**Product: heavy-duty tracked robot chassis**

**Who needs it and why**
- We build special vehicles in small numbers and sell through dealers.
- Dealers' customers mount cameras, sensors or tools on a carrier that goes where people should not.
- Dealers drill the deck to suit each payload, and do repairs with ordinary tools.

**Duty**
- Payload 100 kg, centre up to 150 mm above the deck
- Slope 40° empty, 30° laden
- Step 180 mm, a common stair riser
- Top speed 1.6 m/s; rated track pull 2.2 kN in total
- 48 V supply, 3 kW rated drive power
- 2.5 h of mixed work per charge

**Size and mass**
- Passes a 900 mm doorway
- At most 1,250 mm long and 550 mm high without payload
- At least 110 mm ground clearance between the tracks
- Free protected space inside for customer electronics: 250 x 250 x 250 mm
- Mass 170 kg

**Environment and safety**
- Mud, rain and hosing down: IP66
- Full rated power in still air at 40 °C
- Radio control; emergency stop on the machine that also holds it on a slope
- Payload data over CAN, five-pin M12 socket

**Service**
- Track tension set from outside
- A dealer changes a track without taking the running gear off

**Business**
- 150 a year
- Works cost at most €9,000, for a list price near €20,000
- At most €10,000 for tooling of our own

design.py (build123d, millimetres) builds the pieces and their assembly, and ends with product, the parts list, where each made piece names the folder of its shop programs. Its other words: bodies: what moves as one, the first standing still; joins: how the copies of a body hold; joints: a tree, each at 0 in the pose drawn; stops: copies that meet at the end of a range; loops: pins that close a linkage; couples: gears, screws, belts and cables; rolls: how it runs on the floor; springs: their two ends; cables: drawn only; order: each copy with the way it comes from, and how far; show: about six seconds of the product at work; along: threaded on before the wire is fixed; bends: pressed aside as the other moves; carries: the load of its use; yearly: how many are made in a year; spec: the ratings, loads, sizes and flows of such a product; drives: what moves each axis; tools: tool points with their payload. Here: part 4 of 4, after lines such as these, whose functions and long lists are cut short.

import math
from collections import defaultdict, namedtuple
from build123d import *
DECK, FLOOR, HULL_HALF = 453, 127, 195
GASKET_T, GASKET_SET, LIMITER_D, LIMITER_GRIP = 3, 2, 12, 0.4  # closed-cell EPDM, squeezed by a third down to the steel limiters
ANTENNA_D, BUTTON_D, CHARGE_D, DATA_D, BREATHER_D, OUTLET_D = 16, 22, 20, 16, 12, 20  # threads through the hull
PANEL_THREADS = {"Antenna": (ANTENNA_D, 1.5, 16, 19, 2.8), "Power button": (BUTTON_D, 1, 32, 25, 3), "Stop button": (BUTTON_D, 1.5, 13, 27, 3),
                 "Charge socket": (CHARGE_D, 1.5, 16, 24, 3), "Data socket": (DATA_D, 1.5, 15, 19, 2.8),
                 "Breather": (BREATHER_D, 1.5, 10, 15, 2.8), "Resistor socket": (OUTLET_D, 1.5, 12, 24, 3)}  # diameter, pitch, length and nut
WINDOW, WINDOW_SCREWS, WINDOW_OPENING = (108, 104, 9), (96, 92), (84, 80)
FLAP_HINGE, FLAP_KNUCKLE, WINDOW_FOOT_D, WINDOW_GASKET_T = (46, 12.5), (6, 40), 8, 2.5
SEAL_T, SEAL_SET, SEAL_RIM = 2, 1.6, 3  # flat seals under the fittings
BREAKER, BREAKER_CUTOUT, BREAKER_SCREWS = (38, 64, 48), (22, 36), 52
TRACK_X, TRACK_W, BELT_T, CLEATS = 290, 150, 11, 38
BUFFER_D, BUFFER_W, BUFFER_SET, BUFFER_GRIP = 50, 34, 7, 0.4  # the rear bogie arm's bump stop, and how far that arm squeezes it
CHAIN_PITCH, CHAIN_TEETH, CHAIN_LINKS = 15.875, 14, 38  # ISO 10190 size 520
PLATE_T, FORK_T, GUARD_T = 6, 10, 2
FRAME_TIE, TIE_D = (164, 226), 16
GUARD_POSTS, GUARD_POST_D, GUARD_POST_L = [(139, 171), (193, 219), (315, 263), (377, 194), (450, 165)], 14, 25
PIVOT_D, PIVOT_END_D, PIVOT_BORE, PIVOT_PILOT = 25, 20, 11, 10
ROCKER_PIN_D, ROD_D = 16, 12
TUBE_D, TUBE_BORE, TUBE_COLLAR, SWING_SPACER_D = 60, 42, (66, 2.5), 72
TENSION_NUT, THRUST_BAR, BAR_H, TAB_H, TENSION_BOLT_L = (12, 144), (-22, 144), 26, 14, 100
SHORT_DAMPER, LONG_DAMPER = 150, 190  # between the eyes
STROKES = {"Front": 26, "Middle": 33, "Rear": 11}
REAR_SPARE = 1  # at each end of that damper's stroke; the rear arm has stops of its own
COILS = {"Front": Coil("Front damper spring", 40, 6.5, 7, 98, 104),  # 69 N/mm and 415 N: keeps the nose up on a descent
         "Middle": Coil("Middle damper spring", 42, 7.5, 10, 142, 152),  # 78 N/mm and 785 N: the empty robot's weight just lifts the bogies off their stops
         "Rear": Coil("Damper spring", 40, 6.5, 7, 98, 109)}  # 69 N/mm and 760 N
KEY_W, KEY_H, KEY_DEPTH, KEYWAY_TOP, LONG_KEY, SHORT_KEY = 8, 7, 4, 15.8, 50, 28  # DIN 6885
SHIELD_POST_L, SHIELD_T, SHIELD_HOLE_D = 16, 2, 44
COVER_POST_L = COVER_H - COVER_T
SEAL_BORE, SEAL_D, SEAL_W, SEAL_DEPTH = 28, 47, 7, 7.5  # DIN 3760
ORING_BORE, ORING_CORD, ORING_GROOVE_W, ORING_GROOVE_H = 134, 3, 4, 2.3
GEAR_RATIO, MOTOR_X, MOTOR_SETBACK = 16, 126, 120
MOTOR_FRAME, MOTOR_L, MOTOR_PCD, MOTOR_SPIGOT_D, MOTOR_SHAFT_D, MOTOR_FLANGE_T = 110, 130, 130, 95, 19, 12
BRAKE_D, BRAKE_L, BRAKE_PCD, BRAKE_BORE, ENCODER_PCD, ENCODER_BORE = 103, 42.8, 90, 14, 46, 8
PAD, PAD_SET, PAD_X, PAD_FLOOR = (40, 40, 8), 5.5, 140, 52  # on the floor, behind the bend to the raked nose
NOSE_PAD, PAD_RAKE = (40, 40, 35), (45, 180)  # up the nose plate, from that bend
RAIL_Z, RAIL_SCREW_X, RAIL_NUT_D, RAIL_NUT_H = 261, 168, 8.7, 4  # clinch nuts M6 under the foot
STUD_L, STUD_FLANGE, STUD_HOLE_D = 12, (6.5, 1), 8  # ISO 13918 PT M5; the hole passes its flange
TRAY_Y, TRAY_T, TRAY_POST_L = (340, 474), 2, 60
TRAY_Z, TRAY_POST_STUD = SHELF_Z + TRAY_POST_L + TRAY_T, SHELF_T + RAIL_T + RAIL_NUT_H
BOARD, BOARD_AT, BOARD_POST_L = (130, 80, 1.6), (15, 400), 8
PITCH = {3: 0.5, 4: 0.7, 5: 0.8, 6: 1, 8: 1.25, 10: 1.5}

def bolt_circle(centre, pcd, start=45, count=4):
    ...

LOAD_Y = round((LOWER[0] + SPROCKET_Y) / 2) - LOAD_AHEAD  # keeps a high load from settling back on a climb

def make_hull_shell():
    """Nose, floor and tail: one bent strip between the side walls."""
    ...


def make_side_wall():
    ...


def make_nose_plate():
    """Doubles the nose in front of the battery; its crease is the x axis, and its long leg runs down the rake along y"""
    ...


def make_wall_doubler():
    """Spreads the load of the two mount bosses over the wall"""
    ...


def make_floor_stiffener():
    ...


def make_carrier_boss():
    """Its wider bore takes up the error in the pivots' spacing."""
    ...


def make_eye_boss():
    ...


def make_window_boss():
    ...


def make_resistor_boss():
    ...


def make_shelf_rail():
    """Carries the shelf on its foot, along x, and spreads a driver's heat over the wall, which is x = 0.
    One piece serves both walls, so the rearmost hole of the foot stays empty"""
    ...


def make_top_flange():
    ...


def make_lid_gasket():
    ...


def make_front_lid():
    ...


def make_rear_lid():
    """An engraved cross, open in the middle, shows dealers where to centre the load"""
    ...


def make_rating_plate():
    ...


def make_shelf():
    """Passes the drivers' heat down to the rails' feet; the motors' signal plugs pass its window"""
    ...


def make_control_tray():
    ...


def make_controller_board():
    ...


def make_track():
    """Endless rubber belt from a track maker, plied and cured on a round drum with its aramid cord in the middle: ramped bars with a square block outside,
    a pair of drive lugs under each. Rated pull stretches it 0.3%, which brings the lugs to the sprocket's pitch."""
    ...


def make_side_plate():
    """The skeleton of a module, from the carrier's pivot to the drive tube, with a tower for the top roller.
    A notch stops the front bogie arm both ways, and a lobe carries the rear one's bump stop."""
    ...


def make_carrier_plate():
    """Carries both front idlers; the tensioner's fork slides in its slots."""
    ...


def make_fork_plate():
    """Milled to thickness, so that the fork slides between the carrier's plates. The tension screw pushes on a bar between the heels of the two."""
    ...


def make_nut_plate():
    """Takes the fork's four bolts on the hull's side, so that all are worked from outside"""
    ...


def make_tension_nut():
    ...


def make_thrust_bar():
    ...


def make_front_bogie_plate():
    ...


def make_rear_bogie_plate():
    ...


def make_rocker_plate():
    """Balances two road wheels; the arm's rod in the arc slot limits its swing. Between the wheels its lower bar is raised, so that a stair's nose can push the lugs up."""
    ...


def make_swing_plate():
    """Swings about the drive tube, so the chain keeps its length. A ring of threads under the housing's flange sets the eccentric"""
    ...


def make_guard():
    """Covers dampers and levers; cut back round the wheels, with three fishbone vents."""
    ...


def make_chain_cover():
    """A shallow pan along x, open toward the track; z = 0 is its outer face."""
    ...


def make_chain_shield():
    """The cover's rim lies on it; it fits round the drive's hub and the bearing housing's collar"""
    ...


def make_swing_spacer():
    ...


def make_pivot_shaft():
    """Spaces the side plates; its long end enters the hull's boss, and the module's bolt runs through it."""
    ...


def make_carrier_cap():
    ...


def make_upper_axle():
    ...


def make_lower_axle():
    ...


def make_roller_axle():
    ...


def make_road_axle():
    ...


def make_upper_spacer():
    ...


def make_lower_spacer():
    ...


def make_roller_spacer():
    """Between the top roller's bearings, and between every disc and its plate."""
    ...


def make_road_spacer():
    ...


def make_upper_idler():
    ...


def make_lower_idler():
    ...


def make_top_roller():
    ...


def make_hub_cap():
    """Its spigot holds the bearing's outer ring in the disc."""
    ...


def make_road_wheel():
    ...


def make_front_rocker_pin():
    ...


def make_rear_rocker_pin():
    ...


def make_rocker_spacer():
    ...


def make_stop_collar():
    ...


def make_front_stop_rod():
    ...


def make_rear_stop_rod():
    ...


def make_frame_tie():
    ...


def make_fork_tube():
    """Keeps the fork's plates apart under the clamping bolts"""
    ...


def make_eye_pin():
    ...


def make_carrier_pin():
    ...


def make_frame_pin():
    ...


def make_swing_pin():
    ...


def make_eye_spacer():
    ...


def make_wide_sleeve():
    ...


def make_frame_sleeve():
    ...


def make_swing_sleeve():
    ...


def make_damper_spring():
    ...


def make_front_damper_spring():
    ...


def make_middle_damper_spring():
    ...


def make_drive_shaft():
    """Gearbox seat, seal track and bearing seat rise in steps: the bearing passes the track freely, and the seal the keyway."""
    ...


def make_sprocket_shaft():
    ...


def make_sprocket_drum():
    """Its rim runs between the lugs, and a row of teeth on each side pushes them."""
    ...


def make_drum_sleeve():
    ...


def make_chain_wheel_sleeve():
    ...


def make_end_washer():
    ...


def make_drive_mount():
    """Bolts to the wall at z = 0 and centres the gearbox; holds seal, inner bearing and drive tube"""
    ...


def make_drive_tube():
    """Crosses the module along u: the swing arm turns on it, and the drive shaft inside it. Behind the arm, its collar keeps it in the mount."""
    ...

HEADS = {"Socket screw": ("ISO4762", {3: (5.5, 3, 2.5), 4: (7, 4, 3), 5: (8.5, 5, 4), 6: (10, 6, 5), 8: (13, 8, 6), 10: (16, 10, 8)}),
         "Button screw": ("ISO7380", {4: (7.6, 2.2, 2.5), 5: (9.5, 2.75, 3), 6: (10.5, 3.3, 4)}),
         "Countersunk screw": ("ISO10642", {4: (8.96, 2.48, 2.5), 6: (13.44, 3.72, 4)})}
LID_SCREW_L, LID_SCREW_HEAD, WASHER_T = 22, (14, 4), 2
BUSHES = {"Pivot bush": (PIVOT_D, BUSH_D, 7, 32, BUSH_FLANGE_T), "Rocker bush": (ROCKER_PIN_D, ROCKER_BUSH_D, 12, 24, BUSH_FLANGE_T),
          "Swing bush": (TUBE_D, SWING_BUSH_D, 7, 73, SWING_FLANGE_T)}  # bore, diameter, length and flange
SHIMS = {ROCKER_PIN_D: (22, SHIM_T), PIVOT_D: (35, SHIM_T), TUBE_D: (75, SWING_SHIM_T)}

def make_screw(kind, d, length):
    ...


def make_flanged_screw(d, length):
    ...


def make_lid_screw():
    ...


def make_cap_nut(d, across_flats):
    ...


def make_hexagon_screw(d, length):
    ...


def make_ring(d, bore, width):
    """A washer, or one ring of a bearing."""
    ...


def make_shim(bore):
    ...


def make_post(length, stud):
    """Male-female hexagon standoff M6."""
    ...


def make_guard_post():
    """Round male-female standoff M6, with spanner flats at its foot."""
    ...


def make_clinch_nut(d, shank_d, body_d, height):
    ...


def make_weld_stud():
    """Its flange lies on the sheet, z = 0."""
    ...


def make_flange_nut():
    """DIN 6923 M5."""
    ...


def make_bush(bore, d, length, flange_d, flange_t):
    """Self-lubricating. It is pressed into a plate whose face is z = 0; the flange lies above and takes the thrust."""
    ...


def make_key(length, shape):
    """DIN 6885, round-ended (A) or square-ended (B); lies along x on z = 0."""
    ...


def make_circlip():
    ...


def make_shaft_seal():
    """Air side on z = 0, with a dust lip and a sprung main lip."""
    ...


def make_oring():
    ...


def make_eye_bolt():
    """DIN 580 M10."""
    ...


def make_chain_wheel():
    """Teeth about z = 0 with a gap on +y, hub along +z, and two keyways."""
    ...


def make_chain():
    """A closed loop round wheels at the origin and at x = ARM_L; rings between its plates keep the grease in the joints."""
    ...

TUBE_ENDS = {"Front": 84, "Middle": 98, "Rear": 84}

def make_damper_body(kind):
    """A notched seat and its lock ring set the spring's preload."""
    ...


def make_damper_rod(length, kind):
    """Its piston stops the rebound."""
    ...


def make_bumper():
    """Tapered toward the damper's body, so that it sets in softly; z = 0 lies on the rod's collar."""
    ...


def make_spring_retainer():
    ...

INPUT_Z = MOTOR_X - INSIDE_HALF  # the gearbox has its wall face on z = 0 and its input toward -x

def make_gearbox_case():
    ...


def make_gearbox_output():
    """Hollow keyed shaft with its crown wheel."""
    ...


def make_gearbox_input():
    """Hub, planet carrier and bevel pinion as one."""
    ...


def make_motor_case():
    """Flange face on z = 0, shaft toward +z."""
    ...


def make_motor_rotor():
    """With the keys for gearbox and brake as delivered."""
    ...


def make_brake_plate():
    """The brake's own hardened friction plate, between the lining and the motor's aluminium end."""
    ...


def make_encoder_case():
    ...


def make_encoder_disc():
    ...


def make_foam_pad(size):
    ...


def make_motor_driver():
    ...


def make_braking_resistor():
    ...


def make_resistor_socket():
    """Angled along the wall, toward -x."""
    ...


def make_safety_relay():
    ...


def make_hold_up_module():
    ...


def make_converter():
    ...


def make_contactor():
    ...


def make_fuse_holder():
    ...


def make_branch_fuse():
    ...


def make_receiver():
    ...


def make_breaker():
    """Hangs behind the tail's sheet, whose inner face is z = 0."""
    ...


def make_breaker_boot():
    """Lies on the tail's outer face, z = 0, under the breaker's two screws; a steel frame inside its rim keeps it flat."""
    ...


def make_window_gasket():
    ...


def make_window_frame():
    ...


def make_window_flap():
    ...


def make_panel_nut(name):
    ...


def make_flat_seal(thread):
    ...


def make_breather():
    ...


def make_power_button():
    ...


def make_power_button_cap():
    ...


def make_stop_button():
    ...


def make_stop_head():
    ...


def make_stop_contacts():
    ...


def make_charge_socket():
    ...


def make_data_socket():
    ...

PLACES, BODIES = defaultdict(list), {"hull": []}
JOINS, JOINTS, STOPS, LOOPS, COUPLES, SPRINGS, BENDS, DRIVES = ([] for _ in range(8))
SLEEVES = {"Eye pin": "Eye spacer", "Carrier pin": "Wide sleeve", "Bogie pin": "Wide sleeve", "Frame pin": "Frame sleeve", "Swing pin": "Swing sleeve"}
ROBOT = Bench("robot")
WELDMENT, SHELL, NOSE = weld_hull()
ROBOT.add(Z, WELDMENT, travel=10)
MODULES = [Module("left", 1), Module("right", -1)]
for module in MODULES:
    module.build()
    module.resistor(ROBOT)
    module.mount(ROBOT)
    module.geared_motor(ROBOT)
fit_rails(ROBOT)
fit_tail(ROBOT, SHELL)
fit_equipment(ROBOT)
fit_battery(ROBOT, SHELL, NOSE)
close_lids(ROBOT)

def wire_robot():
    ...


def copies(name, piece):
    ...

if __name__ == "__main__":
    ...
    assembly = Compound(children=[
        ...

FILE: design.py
        *copies("Brake plate", make_brake_plate()),  # Brake plate
        *copies("Braking resistor", make_braking_resistor()),  # Braking resistor
        *copies("Branch fuse", make_branch_fuse()),  # Branch fuse
        *copies("Breaker", make_breaker()),  # Breaker
        *copies("Breaker boot", make_breaker_boot()),  # Breaker boot
        *copies("Breather", make_breather()),  # Breather
        *copies("Breather nut", make_panel_nut("Breather")),  # Breather nut
        *copies("Button screw M4x16", make_screw("Button screw", 4, 16)),  # Button screw M4x16
        *copies("Button screw M5x10", make_screw("Button screw", 5, 10)),  # Button screw M5x10
        *copies("Button screw M6x12", make_screw("Button screw", 6, 12)),  # Button screw M6x12
        *copies("Button screw M6x16", make_screw("Button screw", 6, 16)),  # Button screw M6x16
        *copies("Cap nut M6", make_cap_nut(6, 10)),  # Cap nut M6
        *copies("Carrier boss", make_carrier_boss()),  # Carrier boss
        *copies("Carrier cap", make_carrier_cap()),  # Carrier cap
        *copies("Carrier pin", make_carrier_pin()),  # Carrier pin
        *copies("Carrier plate", make_carrier_plate()),  # Carrier plate
        *copies("Chain", make_chain()),  # Chain
        *copies("Chain cover", make_chain_cover()),  # Chain cover
        *copies("Chain shield", make_chain_shield()),  # Chain shield
        *copies("Chain wheel", make_chain_wheel()),  # Chain wheel
        *copies("Chain wheel sleeve", make_chain_wheel_sleeve()),  # Chain wheel sleeve
        *copies("Charge socket", make_charge_socket()),  # Charge socket
        *copies("Charge socket nut", make_panel_nut("Charge socket")),  # Charge socket nut
        *copies("Circlip", make_circlip()),  # Circlip
        *copies("Clinch nut M4", make_clinch_nut(4, 5.4, 7.9, 2)),  # Clinch nut M4
        *copies("Clinch nut M6", make_clinch_nut(6, RAIL_NUT_D, 11, RAIL_NUT_H)),  # Clinch nut M6
        *copies("Contactor", make_contactor()),  # Contactor
        *copies("Control tray", make_control_tray()),  # Control tray
        *copies("Controller board", make_controller_board()),  # Controller board
        *copies("Converter", make_converter()),  # Converter
        *copies("Countersunk screw M4x12", make_screw("Countersunk screw", 4, 12)),  # Countersunk screw M4x12
        *copies("Countersunk screw M6x20", make_screw("Countersunk screw", 6, 20)),  # Countersunk screw M6x20
        *copies("Cover post", make_post(COVER_POST_L, 10)),  # Cover post
        *copies("Damper spring", make_damper_spring()),  # Damper spring
        *copies("Data socket", make_data_socket()),  # Data socket
        *copies("Data socket nut", make_panel_nut("Data socket")),  # Data socket nut
        *copies("Drive mount", make_drive_mount()),  # Drive mount
        *copies("Drive shaft", make_drive_shaft()),  # Drive shaft
        *copies("Drive tube", make_drive_tube()),  # Drive tube
        *copies("Drum sleeve", make_drum_sleeve()),  # Drum sleeve
        *copies("Encoder case", make_encoder_case()),  # Encoder case
        *copies("Encoder disc", make_encoder_disc()),  # Encoder disc
        *copies("End washer", make_end_washer()),  # End washer
        *copies("Eye boss", make_eye_boss()),  # Eye boss
        *copies("Eye pin", make_eye_pin()),  # Eye pin
        *copies("Eye spacer", make_eye_spacer()),  # Eye spacer
        *copies("Flange nut M5", make_flange_nut()),  # Flange nut M5
        *copies("Flanged screw M10x20", make_flanged_screw(10, 20)),  # Flanged screw M10x20
        *copies("Flanged screw M6x16", make_flanged_screw(6, 16)),  # Flanged screw M6x16
        *copies("Flanged screw M8x16", make_flanged_screw(8, 16)),  # Flanged screw M8x16
        *copies("Flat seal 12", make_flat_seal(12)),  # Flat seal 12
        *copies("Flat seal 16", make_flat_seal(16)),  # Flat seal 16
        *copies("Flat seal 20", make_flat_seal(20)),  # Flat seal 20
        *copies("Flat seal 22", make_flat_seal(22)),  # Flat seal 22
        *copies("Floor stiffener", make_floor_stiffener()),  # Floor stiffener
        *copies("Fork plate", make_fork_plate()),  # Fork plate
        *copies("Fork tube", make_fork_tube()),  # Fork tube
        *copies("Frame pin", make_frame_pin()),  # Frame pin
        *copies("Frame sleeve", make_frame_sleeve()),  # Frame sleeve
        *copies("Frame tie", make_frame_tie()),  # Frame tie
        *copies("Front bogie plate", make_front_bogie_plate()),  # Front bogie plate
        *copies("Front damper body", make_damper_body("Front")),  # Front damper body
        *copies("Front damper bumper", make_bumper()),  # Front damper bumper
        *copies("Front damper retainer", make_spring_retainer()),  # Front damper retainer
        *copies("Front damper rod", make_damper_rod(SHORT_DAMPER, "Front")),  # Front damper rod
        *copies("Front damper spring", make_front_damper_spring()),  # Front damper spring
        *copies("Front lid", make_front_lid()),  # Front lid
        *copies("Front rocker pin", make_front_rocker_pin()),  # Front rocker pin
        *copies("Front stop rod", make_front_stop_rod()),  # Front stop rod
        *copies("Fuse holder", make_fuse_holder()),  # Fuse holder
        *copies("Gasket limiter", make_ring(LIMITER_D, 6.4, GASKET_SET)),  # Gasket limiter
        *copies("Gearbox case", make_gearbox_case()),  # Gearbox case
        *copies("Gearbox input", make_gearbox_input()),  # Gearbox input
        *copies("Gearbox output", make_gearbox_output()),  # Gearbox output
        *copies("Guard", make_guard()),  # Guard
        *copies("Guard post", make_guard_post()),  # Guard post
        *copies("Hexagon screw M5x10", make_hexagon_screw(5, 10)),  # Hexagon screw M5x10
        *copies("Hold-up module", make_hold_up_module()),  # Hold-up module
        *copies("Hub cap", make_hub_cap()),  # Hub cap
        *copies("Hull shell", make_hull_shell()),  # Hull shell
        *copies("Key 8x7x28", make_key(SHORT_KEY, Rectangle)),  # Key 8x7x28
        *copies("Key 8x7x50", make_key(LONG_KEY, SlotOverall)),  # Key 8x7x50
        *copies("Lid gasket", make_lid_gasket()),  # Lid gasket
        *copies("Lid screw", make_lid_screw()),  # Lid screw
        *copies("Lower axle", make_lower_axle()),  # Lower axle
        *copies("Lower idler", make_lower_idler()),  # Lower idler
        *copies("Lower spacer", make_lower_spacer()),  # Lower spacer
        *copies("Middle damper body", make_damper_body("Middle")),  # Middle damper body

        *copies("Middle damper bumper", make_bumper()),  # Middle damper bumper
        *copies("Middle damper retainer", make_spring_retainer()),  # Middle damper retainer
        *copies("Middle damper rod", make_damper_rod(LONG_DAMPER, "Middle")),  # Middle damper rod
        *copies("Middle damper spring", make_middle_damper_spring()),  # Middle damper spring
        *copies("Motor case", make_motor_case()),  # Motor case
        *copies("Motor driver", make_motor_driver()),  # Motor driver
        *copies("Motor rotor", make_motor_rotor()),  # Motor rotor
        *copies("Nose pad", make_foam_pad(NOSE_PAD)),  # Nose pad
        *copies("Nose plate", make_nose_plate()),  # Nose plate
        *copies("Nut plate", make_nut_plate()),  # Nut plate
        *copies("O-ring", make_oring()),  # O-ring
        *copies("Pivot bush", make_bush(*BUSHES["Pivot bush"])),  # Pivot bush
        *copies("Pivot shaft", make_pivot_shaft()),  # Pivot shaft
        *copies("Power button", make_power_button()),  # Power button
        *copies("Power button cap", make_power_button_cap()),  # Power button cap
        *copies("Power button nut", make_panel_nut("Power button")),  # Power button nut
        *copies("Rating plate", make_rating_plate()),  # Rating plate
        *copies("Rear bogie plate", make_rear_bogie_plate()),  # Rear bogie plate
        *copies("Rear damper body", make_damper_body("Rear")),  # Rear damper body
        *copies("Rear damper retainer", make_spring_retainer()),  # Rear damper retainer
        *copies("Rear damper rod", make_damper_rod(SHORT_DAMPER, "Rear")),  # Rear damper rod
        *copies("Rear lid", make_rear_lid()),  # Rear lid
        *copies("Rear rocker pin", make_rear_rocker_pin()),  # Rear rocker pin
        *copies("Rear stop rod", make_rear_stop_rod()),  # Rear stop rod
        *copies("Receiver", make_receiver()),  # Receiver
        *copies("Resistor boss", make_resistor_boss()),  # Resistor boss
        *copies("Resistor socket", make_resistor_socket()),  # Resistor socket
        *copies("Resistor socket nut", make_panel_nut("Resistor socket")),  # Resistor socket nut
        *copies("Road axle", make_road_axle()),  # Road axle
        *copies("Road spacer", make_road_spacer()),  # Road spacer
        *copies("Road wheel", make_road_wheel()),  # Road wheel
        *copies("Rocker bush", make_bush(*BUSHES["Rocker bush"])),  # Rocker bush
        *copies("Rocker plate", make_rocker_plate()),  # Rocker plate
        *copies("Rocker spacer", make_rocker_spacer()),  # Rocker spacer
        *copies("Roller axle", make_roller_axle()),  # Roller axle
        *copies("Roller spacer", make_roller_spacer()),  # Roller spacer
        *copies("Safety relay", make_safety_relay()),  # Safety relay
        *copies("Shaft seal", make_shaft_seal()),  # Shaft seal
        *copies("Shelf", make_shelf()),  # Shelf
        *copies("Shelf rail", make_shelf_rail()),  # Shelf rail
        *copies("Shield post", make_post(SHIELD_POST_L, PLATE_T)),  # Shield post
        *copies("Shim 16", make_shim(ROCKER_PIN_D)),  # Shim 16
        *copies("Shim 25", make_shim(PIVOT_D)),  # Shim 25
        *copies("Shim 60", make_shim(TUBE_D)),  # Shim 60
        *copies("Side plate", make_side_plate()),  # Side plate
        *copies("Side wall", make_side_wall()),  # Side wall
        *copies("Socket screw M10x100", make_screw("Socket screw", 10, 100)),  # Socket screw M10x100
        *copies("Socket screw M10x130", make_screw("Socket screw", 10, 130)),  # Socket screw M10x130
        *copies("Socket screw M3x10", make_screw("Socket screw", 3, 10)),  # Socket screw M3x10
        *copies("Socket screw M3x8", make_screw("Socket screw", 3, 8)),  # Socket screw M3x8
        *copies("Socket screw M4x10", make_screw("Socket screw", 4, 10)),  # Socket screw M4x10
        *copies("Socket screw M5x55", make_screw("Socket screw", 5, 55)),  # Socket screw M5x55
        *copies("Socket screw M8x25", make_screw("Socket screw", 8, 25)),  # Socket screw M8x25
        *copies("Sprocket drum", make_sprocket_drum()),  # Sprocket drum
        *copies("Sprocket shaft", make_sprocket_shaft()),  # Sprocket shaft
        *copies("Stop button", make_stop_button()),  # Stop button
        *copies("Stop button contacts", make_stop_contacts()),  # Stop button contacts
        *copies("Stop button head", make_stop_head()),  # Stop button head
        *copies("Stop button nut", make_panel_nut("Stop button")),  # Stop button nut
        *copies("Stop collar", make_stop_collar()),  # Stop collar
        *copies("Swing bush", make_bush(*BUSHES["Swing bush"])),  # Swing bush
        *copies("Swing pin", make_swing_pin()),  # Swing pin
        *copies("Swing plate", make_swing_plate()),  # Swing plate
        *copies("Swing sleeve", make_swing_sleeve()),  # Swing sleeve
        *copies("Swing spacer", make_swing_spacer()),  # Swing spacer
        *copies("Tension bolt", make_hexagon_screw(10, TENSION_BOLT_L)),  # Tension bolt
        *copies("Tension nut", make_tension_nut()),  # Tension nut
        *copies("Thrust bar", make_thrust_bar()),  # Thrust bar
        *copies("Top flange", make_top_flange()),  # Top flange
        *copies("Top roller", make_top_roller()),  # Top roller
        *copies("Towing eye", make_eye_bolt()),  # Towing eye
        *copies("Track", make_track()),  # Track
        *copies("Tray post", make_post(TRAY_POST_L, TRAY_POST_STUD)),  # Tray post
        *copies("Upper axle", make_upper_axle()),  # Upper axle
        *copies("Upper idler", make_upper_idler()),  # Upper idler
        *copies("Upper spacer", make_upper_spacer()),  # Upper spacer
        *copies("Wall doubler", make_wall_doubler()),  # Wall doubler
        *copies("Washer M10", make_ring(20, 10.5, WASHER_T)),  # Washer M10
        *copies("Weld stud", make_weld_stud()),  # Weld stud
        *copies("Wide sleeve", make_wide_sleeve()),  # Wide sleeve
        *copies("Window boss", make_window_boss()),  # Window boss
        *copies("Window flap", make_window_flap()),  # Window flap
        *copies("Window frame", make_window_frame()),  # Window frame
        *copies("Window gasket", make_window_gasket()),  # Window gasket
    ])


def made(material, finish, *names):
    return {name: {"folder": name.lower().replace(" ", "_"), "material": material, "finish": finish} for name in names}


def unit(sold_as, finish, grams, material="aluminium 6061-T6", threads=()):
    """A bought piece; threads are (male, d, pitch, from, to)."""
    return {"bought": sold_as, "finish": finish, "material": material, "grams": grams,
            "threads": [{"male": male, "d": d, "pitch": pitch, "from": list(start), "to": list(end)} for male, d, pitch, start, end in threads]}


def panel_unit(name, sold_as, finish, grams, material):
    """A fitting of the hull and its nut."""
    d, pitch, behind, across_flats, height = PANEL_THREADS[name]
    nut_grams = round(0.0082 * height * (0.866 * across_flats ** 2 - 0.785 * d ** 2), 1)
    return {name: unit(sold_as, finish, grams, material, [(True, d, pitch, (0, 0, 0), (0, 0, -behind))]),
            f"{name} nut": unit(f"thin panel nut M{d}x{pitch}, hexagon {across_flats}, {height} thick, brass", "nickel", nut_grams, "brass",
                                [(False, d, pitch, (0, 0, 0), (0, 0, height))])}


def post(length, stud, grams):
    return unit(f"male-female hexagon standoff M6 x {length} + {stud}, 10 across flats, steel", "zinc steel", grams, STEEL,
                [(True, 6, 1, (0, 0, 0), (0, 0, -stud)), (False, 6, 1, (0, 0, length), (0, 0, length - 12))])


def flanged_screw(d, length, grams):
    return {f"Flanged screw M{d}x{length}": unit(f"flanged button head socket screw ISO 7380-2 M{d} x {length}, stainless A2", STAINLESS, grams, STAINLESS,
                                                 [(True, d, PITCH[d], (0, 0, 0), (0, 0, -length))])}


def bush(name, kind, finish, grams, material):
    bore, d, length, flange_d, _ = BUSHES[name]
    return {name: unit(f"flanged {kind} bush {bore} x {d} x {length}, flange {flange_d}, self-lubricating", finish, grams, material)}


def damper(kind, length):
    spare = REAR_SPARE * (kind == "Rear")
    sold_as = f"coil-over hydraulic damper without spring, {length + spare} between eyes with self-lubricating bushes, stroke {STROKES[kind] + 2 * spare}"
    sold_as += "" if spare else ", with polyurethane bump stop"
    return {f"{kind} damper body": unit(sold_as, "aluminium 6061-T6", TUBE_ENDS[kind] + 36), f"{kind} damper rod": unit(sold_as, "chrome", length - 40, STEEL),
            f"{kind} damper retainer": unit(sold_as, "black anodised", 14), **({} if spare else {f"{kind} damper bumper": unit(sold_as, "black rubber", 6, "TPU")})}


STEEL, PLATE, STAINLESS, ALLOY = "steel C45", "structural steel S355", "stainless steel 304", "aluminium 6061-T6"
BLACK, GRAPHITE, ANODISED = "#0d0d0e paint", "#2b2c2b paint", "black anodised"
GEARBOX = "right-angle planetary gearbox 16:1, 110 flange, 25 keyed hollow output, 200 N m rated, 400 N m peak"
MOTOR = "brushless servo motor 48 V 1500 W, 5.7 N m at 2500 rpm, 3300 rpm top speed, 110 frame, with Hall sensors and rear shaft"
BRAKE = "spring-applied holding brake 24 V 25 W, 12 N m, bore 14, with steel friction plate and hand release screws"
OUTER_BEARING = "double-row angular contact ball bearing 3205-2RS, 25 x 52 x 20.6, C0 14 kN"
WALL_BEARING = "deep groove ball bearing 6006-2RS, 30 x 55 x 13, C0 8.3 kN"
ENCODER = "incremental encoder kit 5 V, 1024 lines, bore 8"
STOP = "emergency stop button 22 mm, latching mushroom, 2 NC contacts 24 V 6 A, IP66"
POWER = "push button 22 mm, 24 V 2 A, IP67"
WINDOW_UNIT = "hinged breaker window, 4 modules, IP67"

PIECES = {
    **made(STAINLESS, BLACK, "Hull shell", "Side wall", "Wall doubler", "Floor stiffener", "Bogie boss", "Carrier boss", "Eye boss", "Window boss",
           "Battery bracket", "Top flange", "Nose plate", "Resistor boss"),
    **made("aluminium 5052-H32", GRAPHITE, "Front lid", "Rear lid"),
    **made("aluminium 5052-H32", "aluminium 5052-H32", "Shelf", "Control tray", "Rating plate"),
    **made("aluminium 1050-H14", "aluminium 1050-H14", "Shelf rail"),
    **made("foam", "black rubber", "Lid gasket"),
    **made("aluminium 5052-H32", ANODISED, "Chain shield"),
    **made("FR4", "green", "Controller board"),
    **made(PLATE, BLACK, "Side plate", "Carrier plate", "Nut plate", "Tension nut", "Thrust bar", "Front bogie plate", "Rear bogie plate", "Rocker plate",
           "Swing plate"),
    **made(PLATE, "blackened steel", "Fork plate"),  # black zinc, which is thin enough for its sliding faces
    **made("steel DC01", BLACK, "Guard"),
    **made(ALLOY, ANODISED, "Upper idler", "Lower idler", "Top roller", "Hub cap", "Road wheel", "Sprocket drum", "Chain cover", "Carrier cap", "Bogie cap",
           "Bearing housing", "Bearing cap", "Drive mount"),
    **made("alloy steel 42CrMo4", "blackened steel", "Drive shaft", "Sprocket shaft"),  # 42CrMo4 comes quenched and tempered
    **made("alloy steel 42CrMo4", "nickel", "Pivot shaft", "Drive tube"),
    **made("alloy steel 42CrMo4", "zinc steel", "Front stop rod", "Rear stop rod", *SLEEVES),
    **made(STEEL, "zinc steel", "Upper axle", "Lower axle", "Roller axle", "Road axle", "Front rocker pin", "Rear rocker pin", "End washer", "Frame tie", "Arm tie",
           "Fork tube", "Upper spacer", "Lower spacer", "Roller spacer", "Road spacer", "Rocker spacer", "Swing spacer", "Eye spacer", "Stop collar",
           "Wide sleeve", "Frame sleeve", "Swing sleeve", "Drum sleeve", "Chain wheel sleeve"),
    **made("spring steel", BLACK, *(coil.name for coil in COILS.values())),

    **{name: {"bought": f"{HEADS[kind][0]} {name.split()[-1]}", "finish": STAINLESS} for name in PLACES for kind in HEADS if name.startswith(kind)},
    **{f"Bearing {size} {ring} ring": {"bought": f"BEARING {size}"} for size in (6003, 6005) for ring in ("inner", "outer")},  # 2RS, C3
    "Bearing 3205 inner ring": unit(OUTER_BEARING, "bearing steel 100Cr6", 50, "bearing steel 100Cr6"),
    "Bearing 3205 outer ring": unit(OUTER_BEARING, "bearing steel 100Cr6", 130, "bearing steel 100Cr6"),
    "Bearing 6006 inner ring": unit(WALL_BEARING, "bearing steel 100Cr6", 36, "bearing steel 100Cr6"),
    "Bearing 6006 outer ring": unit(WALL_BEARING, "bearing steel 100Cr6", 80, "bearing steel 100Cr6"),
    **flanged_screw(6, 16, 4.6), **flanged_screw(8, 16, 9), **flanged_screw(10, 20, 18),
    "Hexagon screw M5x10": {"bought": "ISO4017 M5x10", "finish": STAINLESS},
    "Cap nut M6": {"bought": "DIN1587 M6", "finish": STAINLESS},
    "Washer M10": {"bought": "ISO7089 M10", "finish": STAINLESS},
    "Gasket limiter": unit(f"spacer washer 6.4 x {LIMITER_D} x {GASKET_SET}, stainless A2", STAINLESS, 1.3, STAINLESS),
    "Tension bolt": {"bought": f"ISO4017 M10x{TENSION_BOLT_L}"},
    "O-ring": {"bought": f"ORING {ORING_BORE}x{ORING_CORD}"},
    "Clinch nut M4": {"bought": "CLINCH M4"},
    "Clinch nut M6": {"bought": "CLINCH M6"},
    "Weld stud": unit(f"weld stud M5 x {STUD_L}, ISO 13918 PT, stainless A2", STAINLESS, 1.6, STAINLESS, [(True, 5, 0.8, (0, 0, 2), (0, 0, STUD_L))]),
    "Flange nut M5": unit("flange nut M5, smooth, class 8, zinc plated, DIN 6923", "zinc steel", 2.1, STEEL, [(False, 5, 0.8, (0, 0, 0), (0, 0, 5))]),
    "Board standoff": {"bought": f"STANDOFF M3x{BOARD_POST_L}"},
    "Lid screw": unit(f"slotted mushroom head screw M6 x {LID_SCREW_L}, stainless A2", "chrome", 7, STAINLESS, [(True, 6, 1, (0, 0, 0), (0, 0, -LID_SCREW_L))]),
    "Towing eye": unit("eye bolt DIN580 M10, 230 kg, steel C15E, zinc-plated", "zinc steel", 93, "forged steel C15E", [(True, 10, 1.5, (0, 0, 0), (0, 0, -17))]),
    "Guard post": unit(f"round male-female standoff M6 x {GUARD_POST_L} + {PLATE_T}, {GUARD_POST_D} across, steel", "blackened steel", 28, STEEL,
                       [(True, 6, 1, (0, 0, 0), (0, 0, -PLATE_T)), (False, 6, 1, (0, 0, GUARD_POST_L), (0, 0, GUARD_POST_L - 12))]),
    "Shield post": post(SHIELD_POST_L, PLATE_T, 10),
    "Cover post": post(COVER_POST_L, 10, 14),
    "Tray post": post(TRAY_POST_L, TRAY_POST_STUD, 40),
    **bush("Rocker bush", "composite", "phosphor bronze", 7, STEEL),
    **bush("Pivot bush", "plastic", "dark grey plastic", 1.2, "PA6-GF30"), **bush("Swing bush", "plastic", "dark grey plastic", 7.5, "PA6-GF30"),
    **{f"Shim {bore}": unit(f"shim ring {bore} x {d} x {t}, stainless, DIN 988", STAINLESS, round(0.0062 * t * (d ** 2 - bore ** 2), 1), STAINLESS) for bore, (d, t) in SHIMS.items()},
    **{f"Key 8x7x{length}": unit(f"parallel key DIN6885 {form} 8 x 7 x {length}, steel C45", STEEL, round(0.42 * length), STEEL) for form, length in (("A", LONG_KEY), ("B", SHORT_KEY))},
    "Circlip": unit("bore circlip DIN 472 52 x 2, groove 55 x 2.15", "blackened steel", 8.2, "spring steel"),
    "Shaft seal": unit(f"rotary shaft seal {SEAL_BORE} x {SEAL_D} x {SEAL_W}, type AS, nbr", "black rubber", 13, "rubber NBR"),
    "Chain": unit(f"sealed O-ring roller chain ISO 10190 520, {CHAIN_LINKS} pitches, riveted endless, 35 kN", "blackened steel", 900, STEEL),
    "Chain wheel": unit(f"sprocket 520, {CHAIN_TEETH} teeth, hardened, bore 25 with two keyways", "blackened steel", 300, STEEL),
    "Track": unit(f"endless rubber robot track {TRACK_W} x 58.5 x {CLEATS}, two rows of drive lugs, 70 Shore A, aramid cord of 12 kN and 0.4 MN", "#2a2a2c rubber", 7000, "rubber NR"),
    "Bogie buffer": unit(f"hollow polyurethane buffer {BUFFER_D} x {TIE_D} x {BUFFER_W}, 90 Shore A", "black rubber", 72, "TPU"),
    **damper("Front", SHORT_DAMPER), **damper("Middle", LONG_DAMPER), **damper("Rear", SHORT_DAMPER),

    "Gearbox case": unit(GEARBOX, "aluminium 6061-T6", 4200, threads=[(False, 8, 1.25, (-MOTOR_SETBACK, y, INPUT_Z + z), (MOTOR_FLANGE_T - MOTOR_SETBACK, y, INPUT_Z + z))
                                                                      for y, z in bolt_circle((0, 0), MOTOR_PCD)]),
    "Gearbox output": unit(GEARBOX, STEEL, 1000, STEEL),
    "Gearbox input": unit(GEARBOX, STEEL, 700, STEEL),
    "Motor case": unit(MOTOR, "black paint", 4700, threads=[(False, 5, 0.8, (*p, -MOTOR_L), (*p, 12 - MOTOR_L)) for p in bolt_circle((0, 0), BRAKE_PCD, 60, 3)]),
    "Motor rotor": unit(MOTOR, STEEL, 1900, STEEL),
    "Brake body": unit(BRAKE, "zinc steel", 1300, STEEL, [(False, 3, 0.5, (*p, BRAKE_L), (*p, BRAKE_L - 8)) for p in bolt_circle((0, 0), ENCODER_PCD, 90, 2)]),
    "Brake plate": unit(BRAKE, STEEL, 175, STEEL),
    "Brake disc": unit(BRAKE, "dark grey plastic", 130),
    "Encoder case": unit(ENCODER, "black plastic", 30, "PC"),
    "Encoder disc": unit(ENCODER, "aluminium 6061-T6", 6),

    "Battery": unit("lithium battery pack 48 V 60 Ah in a steel case, with BMS protection, thermistor, CAN and fused charge port, 120 A rated, 250 A peak", "#24406e paint", 21000),
    "Battery pad": unit(f"self-adhesive pad {PAD[0]} x {PAD[1]} x {PAD[2]}, closed-cell epdm foam", "black rubber", 2, "foam"),
    "Nose pad": unit(f"self-adhesive pad {NOSE_PAD[0]} x {NOSE_PAD[1]} x {NOSE_PAD[2]}, closed-cell epdm foam", "black rubber", 8, "foam"),
    "Motor driver": unit("brushless servo driver 48 V, 40 A rated, 100 A peak, CAN, with brake chopper, quick-stop input and safe torque off", "black paint", 750),
    "Braking resistor": unit("braking resistor 2 ohm 200 W, 1500 W for 20 s, in an aluminium case, IP67, with thermal switch 150 C and plugged lead", ANODISED, 420),
    "Safety relay": unit("safety relay 24 V 3 W, two channels, one instant and two off-delayed contacts 6 A, delay set to 1.5 s", "#e0b400 plastic", 235, "PC"),
    "Hold-up module": unit("capacitor buffer module 24 V 5 A, 200 J, with supply-good contact", "aluminium 6061-T6", 330),
    "Converter": unit("DC-DC converter 48 V to 24 V 5 A, fused", "aluminium 6061-T6", 280),
    "Contactor": unit("DC contactor 48 V 250 A with precharge, coil 24 V 6 W", "black plastic", 400, "PA6-GF30"),
    "Fuse holder": unit("fuse holder with fuse 200 A 58 V", "black plastic", 70, "PA6-GF30"),
    "Branch fuse": unit("fuse holder with blade fuse 5 A 58 V", "black plastic", 15, "PA6-GF30"),
    "Receiver": unit("radio receiver 2.4 GHz, 5 V 0.5 W, serial output", "black plastic", 25, "ABS"),
    "Breaker": unit("circuit breaker switch 80 V DC 200 A", "black plastic", 240, "PA6-GF30",
                    [(False, 3, 0.5, (0, s * BREAKER_SCREWS / 2, 0), (0, s * BREAKER_SCREWS / 2, -8)) for s in (-1, 1)]),
    "Breaker boot": unit("sealing boot for a toggle lever, silicone on a steel frame, IP67", "black rubber", 9, "silicone"),
    "Window frame": unit(WINDOW_UNIT, "grey plastic", 55, "PC"),
    "Window gasket": unit(f"flat gasket of the window, {WINDOW[0]} x {WINDOW[1]} x {WINDOW_GASKET_T}, closed-cell epdm foam", "black rubber", 2, "foam"),
    **{f"Flat seal {d}": unit(f"flat sealing washer {d} x {d + 2 * SEAL_RIM} x {SEAL_T}, epdm", "black rubber", 0.5, "rubber EPDM") for d in (BREATHER_D, ANTENNA_D, CHARGE_D, BUTTON_D)},
    "Window flap": unit(WINDOW_UNIT, "clear", 30, "PC"),
    **panel_unit("Antenna", "whip antenna 2.4 GHz with sealed bulkhead base, IP67", "black plastic", 110, "TPU"),
    **panel_unit("Breather", "screw-in membrane vent M12 x 1.5, IP68", "black plastic", 3, "PA6"),
    **panel_unit("Power button", POWER, "chrome", 35, STAINLESS),
    "Power button cap": unit(POWER, "#2e9c4a plastic", 3, "PC"),
    **panel_unit("Stop button", STOP, "#e0b400 plastic", 20, "PA6"),
    "Stop button head": unit(STOP, "#c0281e plastic", 18, "PA6"),
    "Stop button contacts": unit(STOP, "black plastic", 25, "PA6"),
    **panel_unit("Charge socket", "circular panel socket 20 mm, 2 pins, 60 V 25 A, IP68", "black plastic", 15, "PA6"),
    **panel_unit("Resistor socket", "angled circular panel socket 20 mm, 4 pins, 60 V 30 A, IP68", "black plastic", 25, "PA6"),
    **panel_unit("Data socket", "circular panel socket M12, 5 pins, 60 V 4 A, IP67", "nickel", 16, "brass C360"),
}

SPROCKETS = [module.body("sprocket") for module in MODULES]
PAYLOAD = 100


def stance(angle, carrier=0, front_bogie=0, rear_bogie=0, swing_arm=0):
    lifts = {"carrier": carrier, "front bogie": front_bogie, "rear bogie": rear_bogie, "swing arm": swing_arm}
    ranges = {joint["name"]: joint.get("range") for joint in JOINTS}
    return {**dict.fromkeys(SPROCKETS, angle), **{module.body(arm): part * ranges[module.body(arm)][1] for module in MODULES for arm, part in lifts.items()}}


product = {
    "name": "Heavy-duty tracked robot chassis",
    "yearly": 150,
    "pieces": PIECES,
    "bodies": BODIES,
    "joins": JOINS,
    "joints": JOINTS,
    "stops": STOPS,
    "loops": LOOPS,
    "couples": COUPLES,
    "springs": SPRINGS,
    "bends": BENDS,
    "drives": DRIVES,
    "rolls": {"along": [0, -1, 0], "wheels": [[module.body("sprocket"), module.drum] for module in MODULES], "driven_by": SPROCKETS[0]},
    "tools": [{"on": "Rear lid-1", "at": [0, LOAD_Y, DECK], "payload_kg": PAYLOAD}],
    "carries": [{"on": ["Front lid-1", "Rear lid-1"], "newtons": round(PAYLOAD * 9.81)}],
    # 48 V, 200 A peak: battery, fuse, breaker, contactor (35 mm2), both drivers (16 mm2). Each driver feeds its motor (3 x 6 mm2; 40 A, 100 A peak),
    #   and supplies and reads that motor's Hall sensors and encoder (5 V, screened).
    #   Above 56 V its chopper leads the braking current through the wall's socket into its resistor (2 x 2.5 mm2; 28 A).
    # 48 V, 25 A: charge socket to the battery's own charge port.
    # 24 V, 5 A: converter, fed behind the breaker through the 5 A branch fuse, hold-up module (65 W for 3 s), controller board, and from there the safety relay.
    # Stop chain: the stop button's two contacts lie in the relay's two channels; both resistors' thermal switches and the hold-up module's contact are in series with the first.
    #   When it opens, the relay's instant contact tells both drivers, beside their CAN pair, to ramp down at 1.2 m/s2, and the board sets the brakes at standstill.
    #   After 1.5 s its delayed contacts cut the drives in any case (stop category 1): one feeds both drivers' safe torque off, the other the contactor's coil (0.25 A)
    #   and both brakes (1.04 A each), which the board switches on their low side and quenches at 22 V. The open contactor also cuts off a stuck chopper.
    # 5 V, 0.5 A: the board's regulator, for its processor, its CAN transceiver and the receiver. The power button is an input.
    # CAN: data socket, battery, board, right driver, left driver. With a full pack the board slows a descent to the resistors' 400 W.
    # The receiver has a coaxial lead to the antenna.
    "cables": wire_robot(),
    "order": ROBOT.steps,
    "show": [
        {"move": stance(360), "seconds": 1.2},
        {"move": stance(540, carrier=0.2), "seconds": 0.7},
        {"move": stance(720, front_bogie=0.6, rear_bogie=0.1), "seconds": 0.7},
        {"move": stance(900, front_bogie=0.1, rear_bogie=0.6), "seconds": 0.7},
        {"move": stance(1080, swing_arm=0.3), "seconds": 0.7},
        {"move": stance(1260), "seconds": 0.7},
        {"move": stance(720), "seconds": 1.3},
    ],
    "spec": {"size": [801, 1100, None], "grams": 170000, "volts": 48, "watts": 3000, "ip": 66, "run_hours": 2.5,
             "loads": [{"joint": joint, "newton_metres": 82} for joint in SPROCKETS]},
}
